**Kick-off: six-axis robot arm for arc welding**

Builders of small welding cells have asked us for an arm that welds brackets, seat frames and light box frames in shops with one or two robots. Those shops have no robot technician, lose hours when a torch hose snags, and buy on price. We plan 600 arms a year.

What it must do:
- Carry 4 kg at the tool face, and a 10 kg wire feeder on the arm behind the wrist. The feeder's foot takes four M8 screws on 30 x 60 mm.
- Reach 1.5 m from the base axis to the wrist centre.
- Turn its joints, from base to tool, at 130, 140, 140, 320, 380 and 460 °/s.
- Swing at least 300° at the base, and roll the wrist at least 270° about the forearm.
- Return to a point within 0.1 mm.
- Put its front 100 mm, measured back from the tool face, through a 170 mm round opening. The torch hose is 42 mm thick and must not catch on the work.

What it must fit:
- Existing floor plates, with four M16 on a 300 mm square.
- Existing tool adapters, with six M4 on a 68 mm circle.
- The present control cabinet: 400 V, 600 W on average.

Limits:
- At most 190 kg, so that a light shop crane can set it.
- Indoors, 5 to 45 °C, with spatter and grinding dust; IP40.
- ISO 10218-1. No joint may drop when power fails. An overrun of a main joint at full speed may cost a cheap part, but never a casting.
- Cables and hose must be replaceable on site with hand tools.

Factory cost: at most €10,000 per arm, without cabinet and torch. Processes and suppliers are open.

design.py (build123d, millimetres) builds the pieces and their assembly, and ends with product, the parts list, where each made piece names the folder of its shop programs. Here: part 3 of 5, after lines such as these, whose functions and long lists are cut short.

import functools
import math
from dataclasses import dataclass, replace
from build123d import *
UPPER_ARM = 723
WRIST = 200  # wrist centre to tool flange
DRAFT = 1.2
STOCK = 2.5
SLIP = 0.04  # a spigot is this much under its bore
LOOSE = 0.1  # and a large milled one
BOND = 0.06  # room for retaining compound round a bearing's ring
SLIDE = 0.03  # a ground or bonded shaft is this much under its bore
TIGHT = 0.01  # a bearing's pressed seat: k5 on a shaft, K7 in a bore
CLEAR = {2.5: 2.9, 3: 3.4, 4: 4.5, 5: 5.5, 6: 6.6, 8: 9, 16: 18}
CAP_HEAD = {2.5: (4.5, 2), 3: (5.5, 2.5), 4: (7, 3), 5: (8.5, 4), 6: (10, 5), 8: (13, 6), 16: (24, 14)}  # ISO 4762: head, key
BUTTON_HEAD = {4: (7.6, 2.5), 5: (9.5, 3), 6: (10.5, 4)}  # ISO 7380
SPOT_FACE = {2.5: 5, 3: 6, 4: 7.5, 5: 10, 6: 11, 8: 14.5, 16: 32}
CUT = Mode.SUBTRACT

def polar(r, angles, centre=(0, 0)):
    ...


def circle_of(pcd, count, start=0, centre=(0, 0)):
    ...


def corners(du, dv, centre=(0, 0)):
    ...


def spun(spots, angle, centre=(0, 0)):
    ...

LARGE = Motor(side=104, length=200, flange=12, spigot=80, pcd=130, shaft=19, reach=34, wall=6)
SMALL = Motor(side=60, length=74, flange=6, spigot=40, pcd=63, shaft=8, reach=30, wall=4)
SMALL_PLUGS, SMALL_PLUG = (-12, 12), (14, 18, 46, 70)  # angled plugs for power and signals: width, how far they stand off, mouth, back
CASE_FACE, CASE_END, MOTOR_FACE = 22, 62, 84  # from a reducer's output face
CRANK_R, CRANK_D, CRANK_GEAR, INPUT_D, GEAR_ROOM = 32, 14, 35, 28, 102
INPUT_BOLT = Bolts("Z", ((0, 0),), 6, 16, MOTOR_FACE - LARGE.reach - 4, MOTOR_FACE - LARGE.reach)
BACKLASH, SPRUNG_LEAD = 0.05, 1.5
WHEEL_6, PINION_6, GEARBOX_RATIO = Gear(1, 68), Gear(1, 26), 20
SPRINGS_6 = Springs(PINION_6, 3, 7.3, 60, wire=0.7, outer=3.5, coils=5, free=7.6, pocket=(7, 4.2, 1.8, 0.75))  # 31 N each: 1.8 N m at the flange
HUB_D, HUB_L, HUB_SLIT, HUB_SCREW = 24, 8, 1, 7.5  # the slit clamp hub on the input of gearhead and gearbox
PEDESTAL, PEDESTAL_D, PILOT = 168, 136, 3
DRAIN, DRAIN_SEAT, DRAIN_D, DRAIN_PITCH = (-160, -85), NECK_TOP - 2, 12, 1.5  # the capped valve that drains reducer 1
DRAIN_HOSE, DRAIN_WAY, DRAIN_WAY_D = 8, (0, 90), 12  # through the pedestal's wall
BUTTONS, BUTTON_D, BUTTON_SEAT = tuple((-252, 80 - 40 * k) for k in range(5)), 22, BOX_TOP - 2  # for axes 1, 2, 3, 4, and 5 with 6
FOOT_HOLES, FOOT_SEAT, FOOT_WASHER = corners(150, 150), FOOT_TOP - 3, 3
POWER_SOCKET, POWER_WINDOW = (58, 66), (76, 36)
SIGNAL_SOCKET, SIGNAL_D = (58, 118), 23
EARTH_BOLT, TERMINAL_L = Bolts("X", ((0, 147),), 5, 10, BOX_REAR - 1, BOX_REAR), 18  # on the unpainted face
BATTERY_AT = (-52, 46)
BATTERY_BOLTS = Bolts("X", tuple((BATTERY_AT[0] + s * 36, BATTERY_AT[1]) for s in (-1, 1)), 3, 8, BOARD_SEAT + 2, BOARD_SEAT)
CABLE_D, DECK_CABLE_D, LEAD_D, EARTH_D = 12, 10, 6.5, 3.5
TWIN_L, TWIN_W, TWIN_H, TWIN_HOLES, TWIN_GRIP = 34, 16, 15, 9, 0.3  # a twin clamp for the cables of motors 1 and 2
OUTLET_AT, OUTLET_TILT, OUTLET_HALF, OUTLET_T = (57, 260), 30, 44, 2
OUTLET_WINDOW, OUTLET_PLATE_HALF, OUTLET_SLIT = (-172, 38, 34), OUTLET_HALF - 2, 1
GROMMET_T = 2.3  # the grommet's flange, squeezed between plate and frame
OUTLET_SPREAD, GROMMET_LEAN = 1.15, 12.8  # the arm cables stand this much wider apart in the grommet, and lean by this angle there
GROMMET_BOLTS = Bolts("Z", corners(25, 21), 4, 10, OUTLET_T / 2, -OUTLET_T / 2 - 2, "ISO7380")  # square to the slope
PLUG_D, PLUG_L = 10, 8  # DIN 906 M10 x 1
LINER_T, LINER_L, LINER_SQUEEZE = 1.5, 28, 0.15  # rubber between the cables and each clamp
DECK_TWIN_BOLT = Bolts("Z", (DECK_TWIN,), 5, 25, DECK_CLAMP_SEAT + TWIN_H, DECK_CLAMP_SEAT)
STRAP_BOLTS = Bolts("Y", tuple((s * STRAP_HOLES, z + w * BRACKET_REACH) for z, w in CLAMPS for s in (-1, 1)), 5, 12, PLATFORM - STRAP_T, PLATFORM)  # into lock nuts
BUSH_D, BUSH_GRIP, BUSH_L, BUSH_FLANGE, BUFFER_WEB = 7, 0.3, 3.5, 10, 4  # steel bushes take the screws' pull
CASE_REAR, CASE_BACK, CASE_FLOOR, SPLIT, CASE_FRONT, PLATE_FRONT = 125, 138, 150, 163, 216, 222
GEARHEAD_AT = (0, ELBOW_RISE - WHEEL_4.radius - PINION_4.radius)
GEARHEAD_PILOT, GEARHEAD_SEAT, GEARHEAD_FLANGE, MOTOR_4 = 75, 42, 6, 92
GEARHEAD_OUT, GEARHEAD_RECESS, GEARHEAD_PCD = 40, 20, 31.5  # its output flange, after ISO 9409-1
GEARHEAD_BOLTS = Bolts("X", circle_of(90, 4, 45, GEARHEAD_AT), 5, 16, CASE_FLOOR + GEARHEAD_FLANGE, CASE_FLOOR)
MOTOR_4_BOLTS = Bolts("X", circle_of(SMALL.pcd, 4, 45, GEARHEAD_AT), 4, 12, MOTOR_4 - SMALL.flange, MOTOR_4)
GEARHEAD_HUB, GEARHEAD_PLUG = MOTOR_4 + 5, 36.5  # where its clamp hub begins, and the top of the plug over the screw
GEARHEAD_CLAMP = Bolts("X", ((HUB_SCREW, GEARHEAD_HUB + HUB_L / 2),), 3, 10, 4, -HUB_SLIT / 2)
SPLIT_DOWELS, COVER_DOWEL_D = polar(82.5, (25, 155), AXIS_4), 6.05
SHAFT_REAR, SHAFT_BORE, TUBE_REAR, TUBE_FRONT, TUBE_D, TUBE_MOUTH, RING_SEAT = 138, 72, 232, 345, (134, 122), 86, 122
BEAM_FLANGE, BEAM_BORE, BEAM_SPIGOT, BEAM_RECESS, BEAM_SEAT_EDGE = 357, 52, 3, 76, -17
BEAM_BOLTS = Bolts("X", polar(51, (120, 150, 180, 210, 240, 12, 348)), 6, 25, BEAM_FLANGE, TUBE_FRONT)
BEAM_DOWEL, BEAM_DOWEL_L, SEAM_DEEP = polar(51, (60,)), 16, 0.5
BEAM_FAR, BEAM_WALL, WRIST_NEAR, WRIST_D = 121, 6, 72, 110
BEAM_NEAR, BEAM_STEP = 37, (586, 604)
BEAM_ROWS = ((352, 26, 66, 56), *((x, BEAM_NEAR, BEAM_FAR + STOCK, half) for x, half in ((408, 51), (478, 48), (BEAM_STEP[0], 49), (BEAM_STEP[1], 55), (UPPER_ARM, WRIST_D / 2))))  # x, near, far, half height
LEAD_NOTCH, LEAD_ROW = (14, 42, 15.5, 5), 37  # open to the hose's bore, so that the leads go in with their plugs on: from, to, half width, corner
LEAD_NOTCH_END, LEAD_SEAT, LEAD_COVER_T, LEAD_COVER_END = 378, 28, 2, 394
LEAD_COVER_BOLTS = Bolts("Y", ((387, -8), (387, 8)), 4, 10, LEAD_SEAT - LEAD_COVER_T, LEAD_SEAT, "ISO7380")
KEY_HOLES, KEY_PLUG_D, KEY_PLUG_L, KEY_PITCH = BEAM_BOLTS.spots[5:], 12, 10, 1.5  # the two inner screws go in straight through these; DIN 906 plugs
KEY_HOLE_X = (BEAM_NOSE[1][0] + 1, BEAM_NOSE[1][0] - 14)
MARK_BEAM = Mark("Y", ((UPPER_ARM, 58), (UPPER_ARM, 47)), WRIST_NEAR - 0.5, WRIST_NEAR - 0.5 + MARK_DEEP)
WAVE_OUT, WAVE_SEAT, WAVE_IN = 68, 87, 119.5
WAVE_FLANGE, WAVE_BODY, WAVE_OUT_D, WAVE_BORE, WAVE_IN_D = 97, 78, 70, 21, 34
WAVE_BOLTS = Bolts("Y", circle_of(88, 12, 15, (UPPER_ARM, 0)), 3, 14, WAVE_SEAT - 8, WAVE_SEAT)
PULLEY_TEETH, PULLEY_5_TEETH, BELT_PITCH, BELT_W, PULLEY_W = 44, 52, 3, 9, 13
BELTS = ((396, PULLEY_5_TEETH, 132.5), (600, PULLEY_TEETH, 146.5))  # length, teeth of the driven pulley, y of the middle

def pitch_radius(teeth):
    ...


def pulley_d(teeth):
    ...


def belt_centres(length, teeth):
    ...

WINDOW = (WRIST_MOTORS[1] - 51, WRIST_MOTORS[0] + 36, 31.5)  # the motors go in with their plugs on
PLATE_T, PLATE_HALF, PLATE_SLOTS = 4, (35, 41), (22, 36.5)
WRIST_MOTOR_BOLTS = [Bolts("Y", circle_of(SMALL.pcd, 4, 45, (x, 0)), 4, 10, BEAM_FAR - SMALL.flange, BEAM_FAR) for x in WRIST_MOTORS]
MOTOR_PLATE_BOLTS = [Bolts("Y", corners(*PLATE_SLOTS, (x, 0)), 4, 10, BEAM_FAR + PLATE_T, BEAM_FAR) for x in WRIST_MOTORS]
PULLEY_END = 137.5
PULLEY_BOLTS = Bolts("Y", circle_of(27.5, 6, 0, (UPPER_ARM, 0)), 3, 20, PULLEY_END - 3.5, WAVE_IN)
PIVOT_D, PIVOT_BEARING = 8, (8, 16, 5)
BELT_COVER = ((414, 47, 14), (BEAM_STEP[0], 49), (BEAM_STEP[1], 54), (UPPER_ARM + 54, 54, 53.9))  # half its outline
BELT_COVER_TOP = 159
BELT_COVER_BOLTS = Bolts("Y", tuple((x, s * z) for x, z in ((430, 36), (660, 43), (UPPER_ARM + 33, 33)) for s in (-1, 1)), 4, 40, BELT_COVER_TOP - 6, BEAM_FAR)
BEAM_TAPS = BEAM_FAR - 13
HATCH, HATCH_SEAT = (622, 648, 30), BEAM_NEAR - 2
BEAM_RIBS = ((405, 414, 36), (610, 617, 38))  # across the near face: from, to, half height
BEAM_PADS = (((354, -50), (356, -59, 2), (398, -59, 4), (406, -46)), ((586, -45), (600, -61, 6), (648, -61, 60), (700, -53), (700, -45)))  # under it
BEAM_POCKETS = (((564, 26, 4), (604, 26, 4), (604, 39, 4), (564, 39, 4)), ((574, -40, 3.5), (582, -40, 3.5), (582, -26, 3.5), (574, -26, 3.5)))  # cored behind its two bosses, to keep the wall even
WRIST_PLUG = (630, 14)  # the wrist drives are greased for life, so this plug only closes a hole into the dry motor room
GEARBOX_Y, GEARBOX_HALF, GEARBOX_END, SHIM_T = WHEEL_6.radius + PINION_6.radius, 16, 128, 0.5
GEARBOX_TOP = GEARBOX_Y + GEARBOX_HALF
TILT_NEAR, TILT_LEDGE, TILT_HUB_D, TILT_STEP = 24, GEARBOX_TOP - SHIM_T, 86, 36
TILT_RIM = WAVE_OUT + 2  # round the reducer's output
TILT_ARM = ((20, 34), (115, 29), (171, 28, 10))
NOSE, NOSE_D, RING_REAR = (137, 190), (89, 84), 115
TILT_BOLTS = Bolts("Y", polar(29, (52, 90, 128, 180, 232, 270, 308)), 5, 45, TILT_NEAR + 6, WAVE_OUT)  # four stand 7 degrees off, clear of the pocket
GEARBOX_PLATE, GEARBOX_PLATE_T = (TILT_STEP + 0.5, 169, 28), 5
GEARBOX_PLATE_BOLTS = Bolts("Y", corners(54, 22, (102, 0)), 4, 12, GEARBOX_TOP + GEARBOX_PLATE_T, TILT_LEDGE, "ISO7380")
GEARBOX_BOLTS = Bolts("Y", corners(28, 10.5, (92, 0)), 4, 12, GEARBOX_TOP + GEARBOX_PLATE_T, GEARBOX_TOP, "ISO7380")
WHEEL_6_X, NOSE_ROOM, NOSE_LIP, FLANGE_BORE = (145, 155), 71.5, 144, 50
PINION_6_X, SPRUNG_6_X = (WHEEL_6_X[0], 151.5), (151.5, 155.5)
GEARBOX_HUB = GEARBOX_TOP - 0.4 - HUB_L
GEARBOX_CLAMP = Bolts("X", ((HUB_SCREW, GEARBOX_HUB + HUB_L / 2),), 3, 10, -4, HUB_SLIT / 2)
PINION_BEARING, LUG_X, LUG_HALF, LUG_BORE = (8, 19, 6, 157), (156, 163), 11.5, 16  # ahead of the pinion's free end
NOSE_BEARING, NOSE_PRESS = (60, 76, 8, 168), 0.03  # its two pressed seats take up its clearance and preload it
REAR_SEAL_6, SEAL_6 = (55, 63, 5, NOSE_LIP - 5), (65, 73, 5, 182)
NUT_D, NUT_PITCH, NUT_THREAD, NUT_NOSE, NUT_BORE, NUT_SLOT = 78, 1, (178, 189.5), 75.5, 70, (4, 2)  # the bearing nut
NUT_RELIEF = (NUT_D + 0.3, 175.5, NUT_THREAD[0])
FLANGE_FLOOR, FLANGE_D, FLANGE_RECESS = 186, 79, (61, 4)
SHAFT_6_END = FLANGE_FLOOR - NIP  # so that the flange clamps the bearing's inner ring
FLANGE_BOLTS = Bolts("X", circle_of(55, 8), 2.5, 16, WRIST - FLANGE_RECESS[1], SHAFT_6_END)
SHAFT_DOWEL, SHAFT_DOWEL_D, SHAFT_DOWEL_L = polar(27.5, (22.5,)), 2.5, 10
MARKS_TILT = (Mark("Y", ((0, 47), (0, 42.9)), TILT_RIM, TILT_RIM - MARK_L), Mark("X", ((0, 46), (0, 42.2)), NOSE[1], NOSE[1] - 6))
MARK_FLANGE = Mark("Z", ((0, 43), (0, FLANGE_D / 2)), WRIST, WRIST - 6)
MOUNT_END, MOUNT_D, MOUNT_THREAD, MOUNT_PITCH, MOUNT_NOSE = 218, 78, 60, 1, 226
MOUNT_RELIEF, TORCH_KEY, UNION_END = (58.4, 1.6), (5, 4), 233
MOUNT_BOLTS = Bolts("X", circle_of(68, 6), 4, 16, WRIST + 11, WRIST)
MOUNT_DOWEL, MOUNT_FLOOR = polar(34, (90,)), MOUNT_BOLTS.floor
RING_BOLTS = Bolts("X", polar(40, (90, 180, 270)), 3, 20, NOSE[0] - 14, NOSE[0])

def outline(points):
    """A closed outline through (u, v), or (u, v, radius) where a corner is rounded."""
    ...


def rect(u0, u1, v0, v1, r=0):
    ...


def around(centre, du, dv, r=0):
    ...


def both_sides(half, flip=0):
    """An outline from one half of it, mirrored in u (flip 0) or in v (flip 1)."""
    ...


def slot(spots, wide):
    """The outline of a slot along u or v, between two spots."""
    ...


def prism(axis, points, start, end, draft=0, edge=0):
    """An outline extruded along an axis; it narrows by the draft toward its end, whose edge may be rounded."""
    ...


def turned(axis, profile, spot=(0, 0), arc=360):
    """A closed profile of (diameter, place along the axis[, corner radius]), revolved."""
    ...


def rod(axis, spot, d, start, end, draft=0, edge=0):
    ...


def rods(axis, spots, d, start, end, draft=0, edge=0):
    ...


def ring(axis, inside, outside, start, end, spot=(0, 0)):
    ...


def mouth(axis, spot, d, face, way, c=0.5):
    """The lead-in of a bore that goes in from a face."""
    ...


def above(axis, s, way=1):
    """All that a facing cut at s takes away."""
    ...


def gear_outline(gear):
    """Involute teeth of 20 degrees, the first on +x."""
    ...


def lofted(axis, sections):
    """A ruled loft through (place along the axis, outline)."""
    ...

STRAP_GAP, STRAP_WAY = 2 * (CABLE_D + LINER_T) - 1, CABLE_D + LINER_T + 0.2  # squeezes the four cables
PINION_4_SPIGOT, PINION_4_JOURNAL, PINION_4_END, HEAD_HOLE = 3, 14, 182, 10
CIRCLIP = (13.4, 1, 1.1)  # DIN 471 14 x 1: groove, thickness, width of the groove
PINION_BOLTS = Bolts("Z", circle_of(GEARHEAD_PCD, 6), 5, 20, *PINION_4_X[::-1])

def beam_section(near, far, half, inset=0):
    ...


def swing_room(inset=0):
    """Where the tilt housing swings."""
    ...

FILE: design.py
@functools.cache
def beam_skin():
    x0, x1, half = HATCH
    with BuildPart() as skin:
        add(lofted("X", [(x, beam_section(*row)) for x, *row in BEAM_ROWS]))
        add(swing_room(), mode=CUT)
        add(rod("Y", (UPPER_ARM, 0), WRIST_D + 1, BEAM_FAR + STOCK, WRIST_NEAR - 0.5, DRAFT, 1.5))
        add(turned("X", ((0, TUBE_FRONT - BEAM_SPIGOT - STOCK), (TUBE_D[1], TUBE_FRONT - BEAM_SPIGOT - STOCK), (TUBE_D[1] - 1, BEAM_FLANGE + 1.6, 3), (0, BEAM_FLANGE + 1.6))))
        for side in (-1, 1):  # gussets
            add(prism("Y", [(x, side * z) for x, z in ((404, 48.5), (478, 45.5), (560, 46), (560, 39.5), (478, 39), (404, 42))], 54, BEAM_NEAR + 1, 4))  # edge rib
            add(rod("X", polar(58, (180 + side * 42,))[0], 12, TUBE_FRONT + 2, BEAM_FLANGE + 1))  # lug
            add(lofted("X", ((BEAM_FLANGE - 3, rect(-14, 40, *sorted((side * 49, side * 57)), 2)), (412, rect(44, 54, *sorted((side * 38, side * 46)), 2)))))
        add(prism("Y", ((x0, -half, 3), (x1 - 16, -half, 3), (x1, -half + 16, 3), (x1, half - 16, 3), (x1 - 16, half, 3), (x0, half, 3)), BEAM_NEAR + 4, HATCH_SEAT - STOCK, 5))
        add(prism("Y", ((556, 45.5), (564, 31, 3), (592, 31, 3), (596, 45.5)), 54, BEAM_NEAR - 2, 4))  # seat for a hose support
        add(prism("Y", rect(BEAM_FLANGE - 2, LEAD_COVER_END + 3, -22, 22, 4), BEAM_NEAR, LEAD_SEAT, 4))  # seat of the lead cover
        add(rod("Y", (578, -38), 16, 54, BEAM_NEAR - 2, 4, 2))
        add([prism("Y", rect(start, end, -high, high, 2.5), BEAM_NEAR + 3, BEAM_NEAR - 3, 10) for start, end, high in BEAM_RIBS])
        add([prism("Y", rect(BEAM_FLANGE - 2, 374, *sorted((side * 17, side * 41)), 2), BEAM_NEAR + 3, LEAD_SEAT - LEAD_COVER_T, 4) for side in (-1, 1)])  # pads beside the lead cover
        add([prism("Y", BEAM_PADS[0], 70, 48, 4), prism("Y", BEAM_PADS[1], BEAM_FAR + STOCK, WRIST_NEAR + 2, DRAFT)])
    return skin.part


@functools.cache
def beam_rooms():
    """The wrist motors' room, open to the far side through a window."""
    rows = [(BEAM_FLANGE + 1.6, *BEAM_ROWS[0][1:]), *BEAM_ROWS[1:-1], (672, *BEAM_ROWS[-1][1:])]
    with BuildPart() as rooms:
        add(lofted("X", [(x, beam_section(*row, BEAM_WALL)) for x, *row in rows]))
        add(swing_room(BEAM_WALL), mode=CUT)
        add([prism("Y", pocket, BEAM_NEAR + 25, BEAM_NEAR + BEAM_WALL + 0.5, edge=2) for pocket in BEAM_POCKETS])
        add(rods("X", KEY_HOLES, SPOT_FACE[BEAM_BOLTS.size] + 2, BEAM_FLANGE, BEAM_FLANGE + 3))  # the core forms the seats of the two inner screws
        add(prism("Y", rect(*WINDOW[:2], -WINDOW[2], WINDOW[2], 8), 100, BEAM_FAR + 10))
        add(turned("Y", ((0, 60), (WAVE_FLANGE - 5, 60), (WAVE_FLANGE - 5, WAVE_SEAT - STOCK), (WAVE_BODY - 5, WAVE_SEAT - STOCK), (WAVE_BODY - 5, 101), (82, 104), (82, BEAM_FAR + 10), (0, BEAM_FAR + 10)), (UPPER_ARM, 0)))
        add(rod("X", (0, 0), BEAM_BORE - 5, TUBE_FRONT - 15, BEAM_FLANGE + 5))
    return rooms.part


def lead_notch():
    start, end, half, corner = LEAD_NOTCH
    return rect(start, end, -half, half, corner)


def make_beam():
    hub = (UPPER_ARM, 0)
    with BuildPart() as beam:
        add(beam_skin())
        add(beam_rooms(), mode=CUT)
        add([above("Y", BEAM_FAR), above("X", TUBE_FRONT - BEAM_SPIGOT, -1), ring("X", TUBE_MOUTH - LOOSE, 140, TUBE_FRONT - 4, TUBE_FRONT)], mode=CUT)
        add([rod("X", (0, 0), BEAM_BORE, TUBE_FRONT - 4, BEAM_FLANGE + 2), rod("X", (0, 0), BEAM_RECESS, TUBE_FRONT - 4, TUBE_FRONT), prism("X", lead_notch(), TUBE_FRONT - 4, LEAD_NOTCH_END)], mode=CUT)
        add(LEAD_COVER_BOLTS.tapped(BEAM_NEAR + BEAM_WALL), mode=CUT)
        add([prism("X", rect(-70, BEAM_SEAT_EDGE, -70, 70), BEAM_FLANGE, BEAM_FLANGE + 3), *BEAM_BOLTS.clearance(), *rods("X", BEAM_DOWEL, COVER_DOWEL_D, TUBE_FRONT, TUBE_FRONT + BEAM_DOWEL_L / 2 + 0.5)], mode=CUT)
        add([*rods("X", KEY_HOLES, KEY_PLUG_D, *KEY_HOLE_X), MARK_BEAM.groove()], mode=CUT)
        add([rod("Y", hub, WAVE_FLANGE + 1, 60, WAVE_SEAT), rod("Y", hub, WAVE_BODY, WAVE_SEAT, 104), mouth("Y", hub, WAVE_BODY, WAVE_SEAT, 1)] + WAVE_BOLTS.tapped(), mode=CUT)
        add([prism("Y", rect(HATCH[0] - 4, HATCH[1] + 4, -40, 40), HATCH_SEAT, HATCH_SEAT - 5), rod("Y", WRIST_PLUG, PLUG_D, HATCH_SEAT, BEAM_NEAR + 8)], mode=CUT)
        add([hole for bolts in (*MOTOR_PLATE_BOLTS, BELT_COVER_BOLTS) for hole in bolts.tapped(BEAM_TAPS)], mode=CUT)
    return beam.part


def make_lead_cover():
    """Closes the notch behind the hose, and holds the grommet in it."""
    half = LEAD_NOTCH[2] - 0.3
    with BuildPart() as cover:
        with BuildSketch():
            add(outline(rect(TUBE_FRONT + 0.5, LEAD_COVER_END, -half, half, 2)))
            with Locations(*LEAD_COVER_BOLTS.spots):
                Circle(CLEAR[LEAD_COVER_BOLTS.size] / 2, mode=CUT)
        extrude(amount=LEAD_COVER_T, dir=(0, 0, 1))
    return cover.part


@functools.cache
def belt_cover_skin():
    return prism("Y", both_sides(BELT_COVER, 1), BEAM_FAR - STOCK, BELT_COVER_TOP, 2, 9)


@functools.cache
def belt_cover_rooms():
    inside = [(x + 4 * math.copysign(1, 600 - x) * bool(r), z - 4, *(q - 4 for q in r)) for x, z, *r in BELT_COVER]
    with BuildPart() as rooms:
        add(prism("Y", both_sides(inside, 1), BEAM_FAR - STOCK - 1, BELT_COVER_TOP - 4.5, 2, 5))
        for x, z in BELT_COVER_BOLTS.spots:  # bosses, webbed to the wall
            add(prism("Y", around((x + 8 * ((x > UPPER_ARM) - (x < 500)), z + math.copysign(8, z)), 8 if 500 < x < UPPER_ARM else 16, 16, 7.5), BELT_COVER_TOP, BEAM_FAR - 5, 2), mode=CUT)
    return rooms.part


def make_belt_cover():
    """Closes the far side of the beam."""
    with BuildPart() as cover:
        add(belt_cover_skin())
        add(belt_cover_rooms(), mode=CUT)
        add([above("Y", BEAM_FAR, -1)] + BELT_COVER_BOLTS.clearance() + BELT_COVER_BOLTS.spot_faces(8), mode=CUT)
    return cover.part


def motor_plate_outline():
    with BuildSketch() as plan:
        RectangleRounded(2 * PLATE_HALF[0], 2 * PLATE_HALF[1], 5)
        Circle(SMALL.spigot / 2 + 0.2, mode=CUT)
        with Locations(*corners(*PLATE_SLOTS)):
            SlotCenterToCenter(5, CLEAR[4], mode=CUT)
    return plan.sketch


def make_motor_plate():
    """Slides in its slots to tension the belt."""
    with BuildPart() as plate:
        extrude(motor_plate_outline(), amount=PLATE_T)
        with PolarLocations(SMALL.pcd / 2, 4, 45):
            Hole(WRIST_MOTOR_BOLTS[0].size / 2)
    return plate.part


GROOVE_D, GROOVE_DEEP = 2, 1.3  # round-tooth belt, 3 mm pitch


def groove_r(teeth):
    return pulley_d(teeth) / 2 - GROOVE_DEEP + GROOVE_D / 2


def pulley_outline(teeth):
    with BuildSketch() as plan:
        Circle(pulley_d(teeth) / 2)
        with PolarLocations(groove_r(teeth) + 1, teeth):
            SlotCenterToCenter(2, GROOVE_D, mode=CUT)
    return plan.sketch


PULLEY_HUB, PULLEY_SPIGOT, PULLEY_FACE, PULLEY_BORE = 36, 3, 9.6, 13


def make_axis_5_pulley():
    """Screwed to the wave generator; it carries the bearing of the pivot shaft."""
    long, (_, outside, wide) = PULLEY_END - WAVE_IN, PIVOT_BEARING
    spots = spun(PULLEY_BOLTS.spots, 0, (-UPPER_ARM, 0))
    with BuildPart() as pulley:
        extrude(Plane.XY.offset(long - PULLEY_FACE) * pulley_outline(PULLEY_5_TEETH), amount=PULLEY_FACE)
        add(turned("Z", ((0, -PULLEY_SPIGOT), (WAVE_BORE - 1, -PULLEY_SPIGOT), (WAVE_BORE - SLIP, 0.5 - PULLEY_SPIGOT), (WAVE_BORE - SLIP, 0), (PULLEY_HUB, 0), (PULLEY_HUB, long - PULLEY_FACE), (0, long - PULLEY_FACE))))
        add([rod("Z", (0, 0), PULLEY_BORE, -PULLEY_SPIGOT, long), rod("Z", (0, 0), outside + BOND, long - wide, long), mouth("Z", (0, 0), outside, long, -1, 0.3)], mode=CUT)
        add(rods("Z", spots, CLEAR[3], 0, long) + rods("Z", spots, SPOT_FACE[3], PULLEY_BOLTS.seat - WAVE_IN, long), mode=CUT)
    return pulley.part


PIVOT = (GEARBOX_Y + 3, BELTS[1][2] + PULLEY_W / 2)
PIVOT_FLAT, PIVOT_FLATS, PIVOT_CHAMFER = 3.5, 13, 0.4


def make_pivot_shaft():
    """Takes the drive of axis 6 through axis 5; a flat at each end."""
    long = PIVOT[1] - PIVOT[0]
    with BuildPart() as shaft:
        Cylinder((PIVOT_D - SLIDE) / 2, long, align=(Align.CENTER, Align.CENTER, Align.MIN))
        chamfer(shaft.edges().filter_by(GeomType.CIRCLE), PIVOT_CHAMFER)
        add([prism("Z", rect(PIVOT_FLAT, 5, -5, 5), *span) for span in ((0, PIVOT_FLATS), (long - PIVOT_FLATS, long))], mode=CUT)
    return shaft.part


# ---- Wrist


@functools.cache
def tilt_housing_skin():
    (x0, x1), (d0, d1) = NOSE, NOSE_D
    with BuildPart() as skin:
        add(turned("Y", ((0, TILT_NEAR + 2), (72, TILT_NEAR + 2), (76, TILT_NEAR, 1), (TILT_HUB_D - 2, TILT_NEAR, 3), (TILT_HUB_D + 1, TILT_RIM + STOCK), (0, TILT_RIM + STOCK))))
        add(prism("Y", both_sides(TILT_ARM, 1), TILT_LEDGE + STOCK, TILT_NEAR + 0.5, DRAFT, 6))
        add(turned("X", ((0, x0), (d0 - 1, x0, 1), (d0, x0 + 8), (d1, x1 + STOCK), (0, x1 + STOCK))))
    return skin.part


@functools.cache
def tilt_housing_rooms():
    steps = ((FLANGE_BORE - 3, NOSE[0] - 0.01), (FLANGE_BORE - 3, NOSE_LIP + STOCK), (NOSE_ROOM - 5, NOSE_LIP + STOCK), (NOSE_ROOM - 5, NOSE[1] + 10))
    with BuildPart() as rooms:
        add(turned("X", ((0, NOSE[0] - 0.01), *steps, (0, NOSE[1] + 10))))
        add(prism("Y", rect(-13.5, GEARBOX_END - 1, -13.5, 13.5, 6), TILT_NEAR + 9, WAVE_OUT + 10))
    return rooms.part


GEARBOX_FLOOR = GEARBOX_Y - GEARBOX_HALF - 0.5
# From, to and floor. The gearbox is located by the pocket's sides and its rear wall; the floor rises over the rear seal
GEARBOX_POCKETS, POCKET_CORNER = ((-GEARBOX_HALF, GEARBOX_END + 1, GEARBOX_FLOOR), (GEARBOX_END - 14, NOSE_LIP + 14, 35), (NOSE_LIP, LUG_X[1] + 1, GEARBOX_FLOOR)), 6


def make_tilt_housing():
    _, outside, _, x = NOSE_BEARING
    bores = ((FLANGE_BORE + 2, NOSE[0] - 1), (REAR_SEAL_6[1], REAR_SEAL_6[3]), (NOSE_ROOM, NOSE_LIP), (outside - NOSE_PRESS, x), (NUT_D, NUT_THREAD[0]))
    with BuildPart() as tilt:
        add(tilt_housing_skin())
        add(tilt_housing_rooms(), mode=CUT)
        add([above("Y", TILT_RIM), above("X", NOSE[1]), prism("Y", rect(TILT_STEP, 200, -60, 60), TILT_LEDGE, TILT_RIM)], mode=CUT)
        add([rod("Y", (0, 0), WAVE_OUT_D, WAVE_OUT, TILT_RIM), mouth("Y", (0, 0), WAVE_OUT_D, TILT_RIM, -1)], mode=CUT)
        add([prism("Y", rect(x0, x1, -GEARBOX_HALF, GEARBOX_HALF, POCKET_CORNER), floor, TILT_RIM) for x0, x1, floor in GEARBOX_POCKETS], mode=CUT)
        add([*(rod("X", (0, 0), d, start, NOSE[1]) for d, start in bores), rod("X", (0, 0), *NUT_RELIEF)], mode=CUT)
        add([mouth("X", (0, 0), REAR_SEAL_6[1], NOSE_LIP, -1), mouth("X", (0, 0), outside, NUT_RELIEF[1], -1, 0.3)], mode=CUT)
        add(TILT_BOLTS.clearance() + TILT_BOLTS.spot_faces(8) + GEARBOX_PLATE_BOLTS.tapped() + RING_BOLTS.tapped() + [mark.groove() for mark in MARKS_TILT], mode=CUT)
    return tilt.part


def gearbox_plate_outline():
    x0, x1, half = GEARBOX_PLATE
    return rect(x0, x1, -half, half, 5)


def make_gearbox_plate():
    """Carries the right-angle gearbox and, in its lug, the pinion's outer bearing; it closes the pocket, on sealant."""
    _, outside, _, x = PINION_BEARING
    with BuildPart() as plate:
        add(prism("Y", gearbox_plate_outline(), GEARBOX_TOP, GEARBOX_TOP + GEARBOX_PLATE_T))
        add(prism("Y", rect(*LUG_X, -LUG_HALF, LUG_HALF), GEARBOX_Y - LUG_HALF, GEARBOX_TOP))
        add([rod("X", (GEARBOX_Y, 0), LUG_BORE, *LUG_X), rod("X", (GEARBOX_Y, 0), outside - TIGHT, x, LUG_X[1]), mouth("X", (GEARBOX_Y, 0), outside, LUG_X[1], -1, 0.3)], mode=CUT)
        add(GEARBOX_PLATE_BOLTS.clearance() + GEARBOX_BOLTS.clearance(), mode=CUT)
    return plate.part


def make_gearbox_shim():
    """Its thickness is chosen at assembly, and sets the centres of the axis 6 gears."""
    with BuildPart() as shim:
        with BuildSketch():
            add(outline(gearbox_plate_outline()))
            add(outline(rect(0, LUG_X[1] + 1, -GEARBOX_HALF - 0.5, GEARBOX_HALF + 0.5, POCKET_CORNER)), mode=CUT)
            with Locations(*GEARBOX_PLATE_BOLTS.spots):
                Circle(CLEAR[GEARBOX_PLATE_BOLTS.size] / 2, mode=CUT)
        extrude(amount=SHIM_T, dir=(0, 0, 1))
    return shim.part


NUT_REAR = NOSE_BEARING[3] + NOSE_BEARING[2]
NUT_INSIDE = ((SEAL_6[1] + 0.6, NUT_THREAD[1]), (SEAL_6[1], NUT_THREAD[1] - 0.3), (SEAL_6[1], SEAL_6[3]), (NUT_BORE, SEAL_6[3]), (NUT_BORE, NUT_REAR))


def make_bearing_nut():
    """Clamps the outer ring of the nose bearing against its shoulder, and holds the front seal; it goes in with thread locker."""
    (start, end), (wide, deep) = NUT_THREAD, NUT_SLOT
    with BuildPart() as nut:
        add(turned("Z", ((NUT_NOSE, NUT_REAR), (NUT_NOSE, start), (NUT_D, start), (NUT_D, end), *NUT_INSIDE)))
        add([prism("Z", around((0, 0), *half), end - deep, end) for half in ((NUT_D, wide / 2), (wide / 2, NUT_D))], mode=CUT)  # for the spanner
    return nut.part


PINION_6_HUB, PINION_6_SCREW = (20, 12), -7
KEY_6_W, KEY_6_OVER = 3, 1.4  # DIN 6885


def make_axis_6_pinion():
    """Keyed to the gearbox's shaft; a set screw holds it endwise."""
    (hub, long), wide = PINION_6_HUB, PINION_6_X[1] - PINION_6_X[0]
    with BuildPart() as pinion:
        extrude(gear_outline(PINION_6), amount=wide, dir=(0, 0, 1))
        add(rod("Z", (0, 0), hub, -long, 0))
        add([rod("Z", (0, 0), PIVOT_D, -long, wide), mouth("Z", (0, 0), PIVOT_D, -long, 1, 0.3), rod("Y", (0, PINION_6_SCREW), 4, 0, hub)], mode=CUT)
        add([prism("Z", rect(0, PIVOT_D / 2 + KEY_6_OVER, -KEY_6_W / 2, KEY_6_W / 2), -long, wide), *SPRINGS_6.pockets(wide, -1)], mode=CUT)
    return pinion.part


SPRUNG_6_BOSS = (11, PINION_BEARING[3] - 0.05 - SPRUNG_6_X[0])


def make_axis_6_sprung_half():
    """Free on the gearbox's shaft, between the pinion and the inner ring of its bearing."""
    boss, long = SPRUNG_6_BOSS
    with BuildPart() as half:
        extrude(gear_outline(PINION_6), amount=SPRUNG_6_X[1] - SPRUNG_6_X[0], dir=(0, 0, 1))
        add(rod("Z", (0, 0), boss, 0, long))
        add([rod("Z", (0, 0), PIVOT_D, 0, long), mouth("Z", (0, 0), PIVOT_D, 0, 1, 0.3), *SPRINGS_6.pockets(0, 1, SPRUNG_LEAD)], mode=CUT)
    return half.part


SHAFT_6_OUTSIDE = ((WHEEL_6.tip, WHEEL_6_X[0]), (WHEEL_6.tip, WHEEL_6_X[1]), (65, WHEEL_6_X[1]), (65, NOSE_BEARING[3]), (NOSE_BEARING[0] + TIGHT, NOSE_BEARING[3]), (NOSE_BEARING[0] + TIGHT, SHAFT_6_END - 0.3), (NOSE_BEARING[0] - 0.6, SHAFT_6_END))


SEAL_COLLAR = ((REAR_SEAL_6[0] - 2, REAR_SEAL_6[3] + 0.3), (REAR_SEAL_6[0], REAR_SEAL_6[3] + 2), (REAR_SEAL_6[0], WHEEL_6_X[0]))  # its lead-in lifts the lip


def make_axis_6_shaft():
    """Hollow, with its wheel cut on it."""
    with BuildPart() as shaft:
        extrude(Plane.XY.offset(WHEEL_6_X[0]) * gear_outline(WHEEL_6), amount=WHEEL_6_X[1] - WHEEL_6_X[0], dir=(0, 0, 1))
        add(turned("Z", ((0, WHEEL_6_X[1]), *SHAFT_6_OUTSIDE[2:], (0, SHAFT_6_END))))
        add(turned("Z", ((0, SEAL_COLLAR[0][1]), *SEAL_COLLAR, (0, WHEEL_6_X[0]))))
        add(rod("Z", (0, 0), FLANGE_BORE, REAR_SEAL_6[3], SHAFT_6_END), mode=CUT)
        add(rods("Z", FLANGE_BOLTS.spots, FLANGE_BOLTS.size, SHAFT_6_END, FLANGE_BOLTS.floor) + rods("Z", SHAFT_DOWEL, SHAFT_DOWEL_D, SHAFT_6_END, SHAFT_6_END - SHAFT_DOWEL_L / 2), mode=CUT)
    return shaft.part


FLANGE_REAR, FLANGE_DISC = NUT_REAR, NOSE[1] + 0.5
FLANGE_OUTSIDE = ((SEAL_6[0] - 1.5, FLANGE_REAR), (SEAL_6[0], FLANGE_REAR + 1.5), (SEAL_6[0], FLANGE_DISC), (FLANGE_D, FLANGE_DISC), (FLANGE_D, WRIST - 0.5), (FLANGE_D - 1, WRIST))
FLANGE_INSIDE = ((FLANGE_RECESS[0] + 0.6, WRIST), (FLANGE_RECESS[0], WRIST - 0.3), (FLANGE_RECESS[0], FLANGE_BOLTS.seat), (FLANGE_BORE, FLANGE_BOLTS.seat), (FLANGE_BORE, FLANGE_FLOOR), (NOSE_BEARING[0] + SLIP, FLANGE_FLOOR), (NOSE_BEARING[0] + SLIP, FLANGE_REAR + 0.3), (NOSE_BEARING[0] + 0.6, FLANGE_REAR))


def make_tool_flange():
    """Bore 50, recess 61, six M4 and a dowel on a 68 circle."""
    with BuildPart() as flange:
        add(turned("Z", FLANGE_OUTSIDE + FLANGE_INSIDE))
        add(rods("Z", FLANGE_BOLTS.spots, CLEAR[2.5], FLANGE_FLOOR, FLANGE_BOLTS.seat) + rods("Z", SHAFT_DOWEL, SHAFT_DOWEL_D + SLIDE, FLANGE_FLOOR, FLANGE_FLOOR + SHAFT_DOWEL_L / 2), mode=CUT)
        add(rods("Z", MOUNT_BOLTS.spots, 4, MOUNT_BOLTS.floor, WRIST) + rods("Z", MOUNT_DOWEL, 4, WRIST - 5, WRIST) + [MARK_FLANGE.groove()], mode=CUT)
    return flange.part


MOUNT_OUTSIDE = ((FLANGE_RECESS[0] - 0.6, WRIST - 1.2), (FLANGE_RECESS[0] - SLIP, WRIST - 0.9), (FLANGE_RECESS[0] - SLIP, WRIST), (MOUNT_D, WRIST), (MOUNT_D, MOUNT_END - 0.5), (MOUNT_D - 1, MOUNT_END))


def make_torch_mount():
    """The torch is centred in its bore, clocked by a key in its slot, and drawn home by a union nut."""
    (root, relief), (wide, deep) = MOUNT_RELIEF, TORCH_KEY
    nose = ((root, MOUNT_END), (root, MOUNT_END + relief), (MOUNT_THREAD, MOUNT_END + relief), (MOUNT_THREAD, MOUNT_NOSE), (FLANGE_BORE + 1, MOUNT_NOSE), (FLANGE_BORE, MOUNT_NOSE - 0.5))
    with BuildPart() as mount:
        add(turned("Z", (*MOUNT_OUTSIDE, *nose, (FLANGE_BORE, WRIST - 1.2))))
        add(rods("Z", MOUNT_BOLTS.spots, CLEAR[4], WRIST, MOUNT_END) + rods("Z", MOUNT_BOLTS.spots, SPOT_FACE[4], MOUNT_BOLTS.seat, MOUNT_END), mode=CUT)
        add(rods("Z", MOUNT_DOWEL, 4.05, WRIST, WRIST + 6) + [prism("Z", rect(-wide / 2, wide / 2, 0, MOUNT_D), MOUNT_NOSE - deep, MOUNT_NOSE)], mode=CUT)
    return mount.part


RING_BORE, RING_FLAT, RING_NOTCH = 46, TILT_NEAR - 0.5, (4, 21)


def make_hose_ring():
    """A soft edge for the hose where it enters the nose."""
    with BuildPart() as guide:
        add(turned("Z", ((RING_BORE + 8, RING_REAR), (NOSE_D[0] - 3, RING_REAR), (NOSE_D[0], RING_REAR + 1.5), (NOSE_D[0], NOSE[0]), (RING_BORE, NOSE[0]), (RING_BORE, RING_REAR + 7))))
        add(prism("Z", rect(RING_FLAT - RING_NOTCH[0], 50, -RING_NOTCH[1], RING_NOTCH[1], 3), RING_REAR, NOSE[0]) + prism("Z", rect(RING_FLAT, 50, -50, 50), RING_REAR, NOSE[0]), mode=CUT)
        add(rods("Z", RING_BOLTS.spots, CLEAR[3], RING_REAR, NOSE[0]) + rods("Z", RING_BOLTS.spots, SPOT_FACE[3], RING_REAR, RING_BOLTS.seat), mode=CUT)
    return guide.part


# ---- Bought units


def motor_stack(m):
    """Where stator, rear shield, brake and resolver begin and end; the bore of the case, the air gap and the bearings."""
    spans = [(m.at(a), m.at(b)) for a, b in ((0.14, 0.48), (0.53, 0.6), (0.63, 0.8), (0.84, 0.94))]
    return (*spans, m.side - 2 * m.wall, m.side / 2, round(2.4 * m.shaft))


def motor_socket(m):
    return (m.side / 2 + 6, 0, m.at(0.9))


def small_plug(k):
    """The mouth of a small motor's power plug (k = 0) or signal plug (k = 1); it faces the motor's flange."""
    wide, high, mouth_at, _ = SMALL_PLUG
    return (SMALL.side / 2 + high - wide / 2, SMALL_PLUGS[k], mouth_at)


def make_motor_case(m):
    _, shield, brake, _, bore, _, bearing = motor_stack(m)
    half, cut, cap = m.side / 2, 0.215 * m.side, brake[1] + 0.035 * m.length
    section = lambda inset: tuple((*p, 2) for k in range(4) for p in spun(((half - inset, cut - half), (half - inset, half - cut)), 90 * k))
    with BuildPart() as case:
        add(prism("Z", around((0, 0), half, half, 13 if m is SMALL else 4), 0, m.flange))
        add(turned("Z", ((0, -m.wall), (m.spigot - 1, -m.wall), (m.spigot - SLIP, 0.5 - m.wall), (m.spigot - SLIP, 0), (0, 0))))
        for start, end, inset in ((m.flange, shield[0] + 0.035 * m.length, m.wall / 4 if m is SMALL else m.wall / 2), (shield[0] + 0.035 * m.length, cap - 1.2, 0), (cap - 1.2, cap, m.wall / 4)):
            add(prism("Z", section(inset), start, end))
        add(prism("Z", section(0), cap, m.length, edge=1.5))
        if m is SMALL:
            wide, high, mouth_at, back = SMALL_PLUG
            add(rods("Z", circle_of(m.pcd, 4, 45), CLEAR[4], 0, m.flange) + rods("Z", circle_of(m.pcd, 4, 45), 8, m.flange, m.length), mode=CUT)
            add([prism("X", rect(y - wide / 2, y + wide / 2, mouth_at + 8, back, 3), half - 4, half + high, edge=2) for y in SMALL_PLUGS])
            add(rods("Z", [small_plug(k)[:2] for k in (0, 1)], wide - 3, mouth_at, mouth_at + 12))
        else:
            x, _, z = motor_socket(m)
            add([Rot(0, 0, 90 * k) * prism("Z", around((half, v), 5, 1.4), m.flange + 4, shield[0] + 4) for k in range(4) for v in (-25, -20, -15, 15, 20, 25)], mode=CUT)  # cooling grooves
            add(rods("Z", circle_of(m.pcd, 4, 45), CLEAR[8], 0, m.flange) + rods("Z", circle_of(109, 4, 45), 12, cap - 5, m.length), mode=CUT)
            add(rods("Z", circle_of(106, 4, 45), 7, cap - 6, cap, edge=1) + rods("Z", circle_of(84, 4, 45), 8, m.length - 1, m.length + 3, edge=1))  # the screws of the brake's case and of the cap
            add(rod("X", (0, z), 0.2 * m.side, half - 2, x))
        add([rod("Z", (0, 0), bore, m.flange + 2, shield[0]), rod("Z", (0, 0), bore, shield[1], m.length - m.wall)], mode=CUT)
        add([rod("Z", (0, 0), bearing, 0, shield[1]), rod("Z", (0, 0), m.shaft + 1, -m.wall, 0)], mode=CUT)
    return case.part

def make_motor_stator(m):
    (z0, z1), _, _, _, bore, gap, _ = motor_stack(m)
    turn = (z1 - z0) / 7
    with BuildPart() as stator:
        add(ring("Z", gap + 1, bore, z0 + turn, z1 - turn))
        add(turned("Z", ((gap + 5, z0, turn / 2), (bore - 6, z0, turn / 2), (bore - 6, z1, turn / 2), (gap + 5, z1, turn / 2))))  # end windings
    return stator.part


def make_motor_rotor(m):
    (z0, z1), _, _, resolver, _, gap, _ = motor_stack(m)
    with BuildPart() as rotor:
        add(turned("Z", ((0, -m.reach), (m.shaft - 1, -m.reach), (m.shaft, 0.5 - m.reach), (m.shaft, resolver[1]), (0, resolver[1]))))
        add(rod("Z", (0, 0), gap, z0 + 3, z1 - 3))
        if m is not SMALL:
            add(prism("X", around((0, -20), 3, 11, 2.9), 6, m.shaft / 2 + 2.5))  # DIN 6885 key 6 x 6
            add(rod("Z", (0, 0), INPUT_BOLT.size, -m.reach, INPUT_BOLT.floor - MOTOR_FACE), mode=CUT)
        else:
            add(prism("Z", rect(PIVOT_FLAT, 5, -5, 5), -m.reach, -m.wall - 1), mode=CUT)
    return rotor.part


def make_motor_bearing(m):
    _, (z0, z1), *_, bearing = motor_stack(m)
    return ring("Z", m.shaft + SLIP, bearing, 0, z1 - z0)


def make_motor_brake(m):
    """Coil body, armature, friction disc and pressure plate."""
    _, _, (z0, z1), _, bore, *_ = motor_stack(m)
    at = lambda f: z0 + f * (z1 - z0)
    return turned("Z", ((m.shaft + 1, z0), (bore, z0), (bore, at(0.6)), (bore - 4, at(0.6)), (bore - 4, at(0.75)), (bore - 14, at(0.75)), (bore - 14, at(0.88)), (bore - 4, at(0.88)), (bore - 4, z1), (m.shaft + 1, z1)))


def make_motor_resolver(m):
    _, _, _, (z0, z1), bore, gap, _ = motor_stack(m)
    return turned("Z", ((m.shaft + 1, z0), (bore, z0), (bore, z0 + 2), (gap, z0 + 2), (gap, z1), (m.shaft + 1, z1)))


DISCS, POST_D = CASE_FACE + 1, 14  # where the discs begin
CRANKS, POSTS = circle_of(2 * CRANK_R, 3, 30), circle_of(2 * CRANK_R, 3, 90)


def make_reducer_case(r):
    with BuildPart() as case:
        body = r.body - SLIP
        add(turned("Z", ((r.carrier + 0.2, PILOT + 1), (body, PILOT + 1), (body, CASE_FACE), (r.flange - 2, CASE_FACE), (r.flange, CASE_FACE + 1), (r.flange, r.seat), (body, r.seat), (body, CASE_END - 1), (body - 2, CASE_END), (r.carrier + 0.2, CASE_END))))
        add(rods("Z", r.case_spots, CLEAR[r.screw], CASE_FACE, r.seat) + rods("Z", r.case_spots, CAP_HEAD[r.screw][0] + 0.6, 0, CASE_FACE), mode=CUT)
    return case.part


def make_reducer_carrier(r):
    hold = DISCS + 2 * r.disc + 1
    with BuildPart() as carrier:
        add(turned("Z", ((INPUT_D + 2, 0), (r.carrier - 1, 0), (r.carrier - SLIP, 0.5), (r.carrier - SLIP, CASE_FACE), (INPUT_D + 2, CASE_FACE))))
        add([ring("Z", INPUT_D + 0.2, r.carrier - SLIP, hold, CASE_END), *rods("Z", POSTS, POST_D, CASE_FACE, hold)])
        add(rods("Z", CRANKS, CRANK_D, 4, CASE_END) + rods("Z", r.carrier_spots(), 8, 0, CASE_FACE - 2), mode=CUT)
    return carrier.part


def make_reducer_disc(r):
    """A cycloid disc on its eccentric."""
    with BuildPart() as disc:
        add(rod("Z", (1.2, 0), r.carrier - 4, 0, r.disc - 0.6))
        add(rods("Z", CRANKS, CRANK_D, 0, r.disc) + rods("Z", POSTS, POST_D + 5, 0, r.disc) + [rod("Z", (0, 0), INPUT_D + 5, 0, r.disc)], mode=CUT)
    return disc.part


def make_reducer_crank():
    return turned("Z", ((0, 4), (CRANK_D, 4), (CRANK_D, CASE_END + 1), (CRANK_GEAR, CASE_END + 1), (CRANK_GEAR, CASE_END + 9), (0, CASE_END + 9)))


def make_reducer_input():
    end = MOTOR_FACE - LARGE.wall - 1
    with BuildPart() as gear:
        add(ring("Z", CLEAR[INPUT_BOLT.size], INPUT_D, INPUT_BOLT.seat, end))
        add([rod("Z", (0, 0), LARGE.shaft + SLIDE, MOTOR_FACE - LARGE.reach, end), prism("Z", rect(0, LARGE.shaft / 2 + 2.8, -3, 3), MOTOR_FACE - LARGE.reach, end)], mode=CUT)
    return gear.part


def clamp_hub(d, start, end, hub, shaft, screw):
    """An input sleeve for a flatted shaft. Its hub is slit, and a screw across the slit draws it shut."""
    bore, span = shaft
    with BuildPart() as sleeve:
        add([rod("Z", (0, 0), d, start, end), rod("Z", (0, 0), HUB_D, hub, hub + HUB_L)])
        add(rod("Z", (0, 0), bore, *span) - prism("Z", rect(PIVOT_FLAT, 5, -5, 5), *span), mode=CUT)
        add(prism("Z", rect(-HUB_SLIT / 2, HUB_SLIT / 2, 0, HUB_D), *span), mode=CUT)
        add(screw.clearance() + screw.spot_faces(HUB_D) + screw.tapped(screw.way * HUB_D / 2), mode=CUT)
    return sleeve.part


GEARHEAD_SUN = MOTOR_4 + SMALL.reach + 3


def make_gearhead_case():
    front, centred = CASE_FLOOR + GEARHEAD_FLANGE, lambda bolts: spun(bolts.spots, 0, (0, -GEARHEAD_AT[1]))
    with BuildPart() as case:
        add([rod("Z", (0, 0), GEARHEAD_PILOT - SLIP, MOTOR_4, CASE_FLOOR), prism("Z", around((0, 0), 40, 40, 9), CASE_FLOOR, front)])
        add(turned("Z", ((0, MOTOR_4), (SMALL.spigot, MOTOR_4), (SMALL.spigot, MOTOR_4 + 4.5), (HUB_D + 3, MOTOR_4 + 4.5), (HUB_D + 3, GEARHEAD_HUB + HUB_L + 3), (16.2, GEARHEAD_HUB + HUB_L + 3), (16.2, GEARHEAD_SUN), (48.2, GEARHEAD_SUN), (48.2, 144), (GEARHEAD_OUT + 0.2, 144), (GEARHEAD_OUT + 0.2, front), (0, front))), mode=CUT)
        add(rods("Z", centred(GEARHEAD_BOLTS), CLEAR[GEARHEAD_BOLTS.size], CASE_FLOOR, front) + rods("Z", centred(MOTOR_4_BOLTS), MOTOR_4_BOLTS.size, MOTOR_4, MOTOR_4_BOLTS.floor), mode=CUT)
        add(rods("X", GEARHEAD_CLAMP.spots, PLUG_D, 0, GEARHEAD_PILOT), mode=CUT)  # the way to the clamp screw
    return case.part


def make_gearhead_output():
    face, floor = PINION_BOLTS.face, PINION_BOLTS.face - PINION_4_SPIGOT - 1
    with BuildPart() as output:
        add(turned("Z", ((0, GEARHEAD_SUN + 0.2), (48, GEARHEAD_SUN + 0.2), (48, 143.8), (GEARHEAD_OUT, 143.8), (GEARHEAD_OUT, face), (GEARHEAD_RECESS, face), (GEARHEAD_RECESS, floor), (0, floor))))
        add(PINION_BOLTS.tapped(), mode=CUT)
    return output.part


def make_gearhead_input():
    return clamp_hub(16, GEARHEAD_HUB, GEARHEAD_SUN, GEARHEAD_HUB, (SMALL.shaft, (MOTOR_4, MOTOR_4 + SMALL.reach + 0.5)), GEARHEAD_CLAMP)


def make_wave_housing():
    with BuildPart() as housing:
        body = WAVE_BODY - SLIP
        add(turned("Y", ((WAVE_OUT_D + 0.4, TILT_RIM + 1), (body, TILT_RIM + 1), (body, WAVE_BOLTS.seat), (WAVE_FLANGE, WAVE_BOLTS.seat), (WAVE_FLANGE, WAVE_SEAT), (body, WAVE_SEAT), (body, 111), (body - 2, 112), (26.4, 112), (26.4, 85), (WAVE_OUT_D + 0.4, 85))))
        add(rods("Y", spun(WAVE_BOLTS.spots, 0, (-UPPER_ARM, 0)), CLEAR[3], WAVE_BOLTS.seat, WAVE_SEAT), mode=CUT)
    return housing.part


def make_wave_output():
    with BuildPart() as output:
        add(ring("Y", 26.4, WAVE_OUT_D - SLIP, WAVE_OUT, 84.8))
        add(TILT_BOLTS.tapped(), mode=CUT)
    return output.part


def make_wave_generator():
    with BuildPart() as shaft:
        add(turned("Y", ((WAVE_BORE, WAVE_OUT + 1), (26, WAVE_OUT + 1), (26, 112.2), (WAVE_IN_D, 112.2), (WAVE_IN_D, WAVE_IN), (WAVE_BORE, WAVE_IN))))
        add(rods("Y", spun(PULLEY_BOLTS.spots, 0, (-UPPER_ARM, 0)), 3, WAVE_IN - 7, WAVE_IN), mode=CUT)
    return shaft.part


def make_gearbox_case():
    half = GEARBOX_HALF - SLIDE / 2
    with BuildPart() as case:
        add(prism("Y", rect(-GEARBOX_HALF, GEARBOX_END, -half, half, POCKET_CORNER + 1), GEARBOX_Y - GEARBOX_HALF, GEARBOX_TOP))
        add([rod("Y", (0, 0), 14.2, GEARBOX_Y - 8, GEARBOX_TOP), rod("X", (GEARBOX_Y, 0), 14.2, 0, GEARBOX_END - 8), rod("X", (GEARBOX_Y, 0), 10.2, 0, GEARBOX_END)] + GEARBOX_BOLTS.tapped(), mode=CUT)
        add([rod("Y", (0, 0), HUB_D + 3, GEARBOX_HUB - 0.3, GEARBOX_TOP), rod("X", (GEARBOX_CLAMP.spots[0][1], -HUB_SCREW), 7.5, -GEARBOX_HALF, 0)], mode=CUT)  # room for the clamp hub, and the way to its screw
    return case.part


def make_gearbox_input():
    return clamp_hub(14, GEARBOX_Y - 7.8, GEARBOX_HUB + HUB_L, GEARBOX_HUB, (PIVOT_D - SLIDE, (PIVOT[0], GEARBOX_TOP)), GEARBOX_CLAMP)


def make_gearbox_output():
    hub = WHEEL_6_X[0] - PINION_6_HUB[1]
    with BuildPart() as output:
        add(turned("Z", ((0, 7.5), (14, 7.5), (14, GEARBOX_END - 8.2), (10, GEARBOX_END - 8.2), (10, hub), (PIVOT_D, hub), (PIVOT_D, PINION_6_X[1] - 0.5), (PIVOT_D - SLIDE, PINION_6_X[1]), (PIVOT_D - SLIDE, LUG_X[1]), (0, LUG_X[1]))))
        add(prism("Z", rect(-5, 5, PIVOT_FLAT, 5), hub + 1, WHEEL_6_X[0] - 3), mode=CUT)
        add(prism("X", around((0, (hub + PINION_6_X[1]) / 2), KEY_6_W / 2, 8, 1.4), 2.2, PIVOT_D / 2 + 1.2))
    return output.part


def make_pulley():
    half, flange, d = PULLEY_W / 2, 1, pulley_d(PULLEY_TEETH)
    with BuildPart() as pulley:
        extrude(pulley_outline(PULLEY_TEETH), amount=half - flange, both=True)
        add([rod("Z", (0, 0), d + 5, s * half, s * (half - flange)) for s in (-1, 1)])
        add([rod("Z", (0, 0), PIVOT_D, -half, half), rod("X", (0, 0), 4, 0, d)], mode=CUT)
    return pulley.part


def make_belt(length, teeth):
    """Round the driven pulley at the origin, and the motor's on -x."""
    r0, r1, centres = pitch_radius(teeth), pitch_radius(PULLEY_TEETH), belt_centres(length, teeth)
    wrap = math.pi / 2 + math.asin((r0 - r1) / centres)
    span, land = length / 2 - wrap * r0 - (math.pi - wrap) * r1, 0.35

    def at(s, inward):
        """s: along the cord, from the far side of the driven pulley."""
        s = (s + length / 2) % length - length / 2
        run = min(max(abs(s) - wrap * r0, 0), span)
        angle = min(abs(s) / r0, wrap) + max(abs(s) - wrap * r0 - span, 0) / r1
        x, y = polar(r0 + (r1 - r0) * run / span - inward, (math.degrees(angle),), (-centres * run / span, 0))[0]
        return (x, math.copysign(y, s))

    back, ends = land - 1.2, (wrap * r0 + 1e-6, wrap * r0 + span)
    with BuildPart() as belt:
        with BuildSketch():
            with BuildLine():
                for s, middle in zip(ends, (0, length / 2)):
                    ThreePointArc(at(-s, back), at(middle, back), at(s, back))
                for side in (-1, 1):
                    Line(*(at(side * s, back) for s in ends))
            make_face()
            add(Face(Wire.make_polygon([at(k * BELT_PITCH + u, land + deep) for k in range(length // BELT_PITCH) for u, deep in ((-0.95, 0), (-0.45, 1.1), (0.45, 1.1), (0.95, 0))])), mode=CUT)
        extrude(amount=BELT_W / 2, both=True)
    return belt.part


def make_bearing_ring(size, outer):
    bore, outside, wide, *_ = size
    middle = (bore + outside) / 2
    d0, d1 = (middle + 0.1, outside) if outer else (bore, middle - 0.1)
    with BuildPart() as race:
        add(ring("Z", d0, d1, 0, wide))
        back, way = (d0, 1) if outer else (d1, -1)
        add([turned("Z", ((back, z), (back + way * (outside - bore) / 4, z), (back + way * (outside - bore) / 4, z + w), (back, z + w))) for z, w in ((0, 0.5), (wide, -0.5))], mode=CUT)  # seals
    return race.part


def make_shaft_seal(size):
    """Its open side, at z = 0, faces the grease."""
    bore, outside, wide, *_ = size
    return turned("Z", ((outside + 0.3, 0), (outside + 0.3, wide), (bore + 1, wide), (bore - 0.3, 2), (bore + 1.5, 1), (bore + 3, wide - 1.5), (outside - 3, wide - 1.5), (outside - 3, 0)))


def make_v_ring():
    return turned("Z", ((RING_SEAT - 3, PLATE_FRONT + 2), (TUBE_D[0] - 2, PLATE_FRONT + 2), (TUBE_D[0] + 2, PLATE_FRONT - 0.5), (TUBE_D[0] + 4, PLATE_FRONT - 0.5), (TUBE_D[0] + 4, TUBE_REAR, 1.5), (RING_SEAT - 3, TUBE_REAR)))


def make_screw(norm, size, length):
    head, key = (CAP_HEAD if norm == "ISO4762" else BUTTON_HEAD)[size]
    high, tip = size if norm == "ISO4762" else 0.55 * size, size / 10
    crown = ((head, high - tip), (head - 2 * tip, high)) if norm == "ISO4762" else ((head, 0.4), (0.8 * head, 0.75 * high, 0.3 * size), (1.25 * key, high))
    with BuildPart() as screw:
        add(turned("Z", ((0, -length), (size - 2 * tip, -length), (size, tip - length), (size, 0), (head, 0), *crown, (0, high))))
        with BuildSketch(Plane.XY.offset(high)):
            RegularPolygon(key / 2, 6, major_radius=False)
        extrude(amount=-0.55 * high, mode=CUT)
    return screw.part


def make_set_screw(size, length, key):
    with BuildPart() as screw:
        add(turned("Z", ((0, -length), (size - 1.4, -length), (size, 0.7 - length), (size, 0), (0, 0))))
        with BuildSketch():
            RegularPolygon(key / 2, 6, major_radius=False)
        extrude(amount=-min(key, length / 2), mode=CUT)
    return screw.part


def make_dowel(d, length):
    c = max(d / 10, 0.3)
    return turned("Z", ((0, 0), (d - 2 * c, 0), (d, c), (d, length - c), (d - 2 * c, length), (0, length)))


def make_lock_nut():
    with BuildPart() as nut:
        with BuildSketch():
            RegularPolygon(4, 6, major_radius=False)
        extrude(amount=4.7)
        add(turned("Z", ((0, 4.7), (7.5, 4.7), (6.4, 6.2), (0, 6.2))))
        Hole(STRAP_BOLTS.size / 2)
    return nut.part


def make_buffer_bush():
    return turned("Z", ((5.3, 0), (BUSH_D, 0), (BUSH_D, BUSH_L), (BUSH_FLANGE, BUSH_L), (BUSH_FLANGE, BUSH_L + 1), (5.3, BUSH_L + 1)))


def make_earth_terminal():
    with BuildPart() as terminal:
        add([ring("Z", 5.3, 9.5, 0, 1), prism("Z", rect(4, 9, -2, 2), 0, 1), rod("X", (0, 2.7), 5, 8, TERMINAL_L)])
    return terminal.part


def make_foot_washer():
    return ring("Z", 17, 30, 0, FOOT_WASHER)


def make_drain_valve():
    return turned("Z", ((0, -20), (DRAIN_HOSE, -20), (DRAIN_HOSE, -8), (DRAIN_D, -8), (DRAIN_D, 0), (25, 0), (24, 15, 3), (16, 16), (13, 27, 2), (0, 27)))


def make_drain_union():
    return turned("Z", ((5, -8), (PLUG_D, -8), (PLUG_D, 0), (14, 0), (14, 16, 1), (DRAIN_HOSE, 16), (DRAIN_HOSE, 4), (5, 4)))


def make_cable_liner():
    wide, high = STRAP_WAY + LINER_SQUEEZE, STRAP_GAP + LINER_SQUEEZE
    with BuildPart() as liner:
        add(prism("Y", rect(-wide, wide, 0, high, 2.5), -LINER_L / 2, LINER_L / 2))
        add(prism("Y", rect(LINER_T - STRAP_WAY, STRAP_WAY - LINER_T, LINER_T, STRAP_GAP - LINER_T, 2), -LINER_L / 2, LINER_L / 2), mode=CUT)
    return liner.part


def make_lead_grommet():
    _, end, half, corner = LEAD_NOTCH
    with BuildPart() as grommet:
        add(prism("X", both_sides(((LEAD_SEAT - 0.2, half + 0.15), (end + 0.15, half + 0.15, corner)), 1), TUBE_FRONT + 1, BEAM_FLANGE))
        add(prism("X", slot([(LEAD_ROW, s * 1.56 * LEAD_D) for s in (-1, 1)], LEAD_D), TUBE_FRONT, BEAM_FLANGE), mode=CUT)
    return grommet.part


def make_twin_clamp():
    with BuildPart() as clamp:
        add(prism("Z", around((0, 0), TWIN_L / 2, TWIN_W / 2, 2), 0, TWIN_H))
        Hole(CLEAR[DECK_TWIN_BOLT.size] / 2)
        add(rods("Y", [(s * TWIN_HOLES, TWIN_H / 2) for s in (-1, 1)], DECK_CABLE_D - TWIN_GRIP, -TWIN_W, TWIN_W), mode=CUT)
    return clamp.part


def make_circlip():
    groove, thick, _ = CIRCLIP
    with BuildPart() as clip:
        add([rod("Z", (0, 0.4), groove + 3.4, 0, thick), prism("Z", rect(-5, 5, -9.4, -4, 1.5), 0, thick)])
        add([rod("Z", (0, 0), groove, 0, thick), prism("Z", rect(-1.6, 1.6, -12, 0), 0, thick), *rods("Z", ((-3.3, -7.7), (3.3, -7.7)), 1.7, 0, thick)], mode=CUT)
    return clip.part


def make_brake_button():
    return turned("Z", ((0, -34), (18, -34), (18, -10), (BUTTON_D, -10), (BUTTON_D, 0), (30, 0), (29, 15, 1), (23, 15), (23, 7), (20, 7), (20, 11, 2), (0, 11)))


def make_power_socket():
    wide, high = (side / 2 for side in POWER_WINDOW)
    with BuildPart() as socket:
        add([prism("Z", around((0, 0), 50, 22, 4), 0, 4), prism("Z", around((0, 0), wide, high + 1, 5), 4, 16), prism("Z", around((0, 0), wide - 1, high - 1, 6), 0, -18)])
        add([prism("Z", around((0, 0), wide - 3, high - 2, 3), 6, 16)] + rods("Z", corners(44, 16), CLEAR[4], 0, 4), mode=CUT)
        add(rods("Z", [(8 * i - 28, 9 * j - 9) for i in range(8) for j in range(3)], 2.5, 6, 14))
    return socket.part


def make_signal_socket():
    with BuildPart() as socket:
        add([prism("Z", around((0, 0), 17, 17, 3), 0, 3), turned("Z", ((0, -16), (SIGNAL_D - 1, -16), (SIGNAL_D - 1, 0), (25, 0), (25, 15), (21, 15), (21, 5), (0, 5)))])
        add(rods("Z", corners(13, 13), CLEAR[3], 0, 3), mode=CUT)
        add(rods("Z", circle_of(12, 8), 1.5, 5, 12))
    return socket.part


def make_battery():
    with BuildPart() as pack:
        add([prism("Z", around((0, 0), 41, 8, 3), 0, 2), prism("Z", around((0, 0), 29, 16, 4), 0, 18, edge=3)])
        add(rods("Z", spun(BATTERY_BOLTS.spots, 0, (-BATTERY_AT[0], -BATTERY_AT[1])), CLEAR[3], 0, 2), mode=CUT)
    return pack.part


def make_outlet_grommet():
    """A close hole for each arm cable and for the earth lead, along their way."""
    (_, wide, long), (u, v), under = OUTLET_WINDOW, GROMMET_BOLTS.spots[0], -OUTLET_T / 2
    apart = OUTLET_SPREAD * (CABLE_D / 2 + 0.1)
    holes = [*rods("Z", corners(apart, apart), CABLE_D + 0.4, -8, 8), rod("Z", (0, 0), EARTH_D + 0.4, -8, 8)]
    with BuildPart() as grommet:
        add([prism("Z", around((0, 0), u + 6, v + 6, 6), under - GROMMET_T, under), prism("Z", around((0, 0), long / 2 + 0.4, wide / 2 + 0.4, 6), under, OUTLET_T, edge=0.8)])
        add([*(Rot(-GROMMET_LEAN, 0, 0) * hole for hole in holes), *rods("Z", GROMMET_BOLTS.spots, CLEAR[GROMMET_BOLTS.size], -2 * OUTLET_T, 0)], mode=CUT)
    return grommet.part
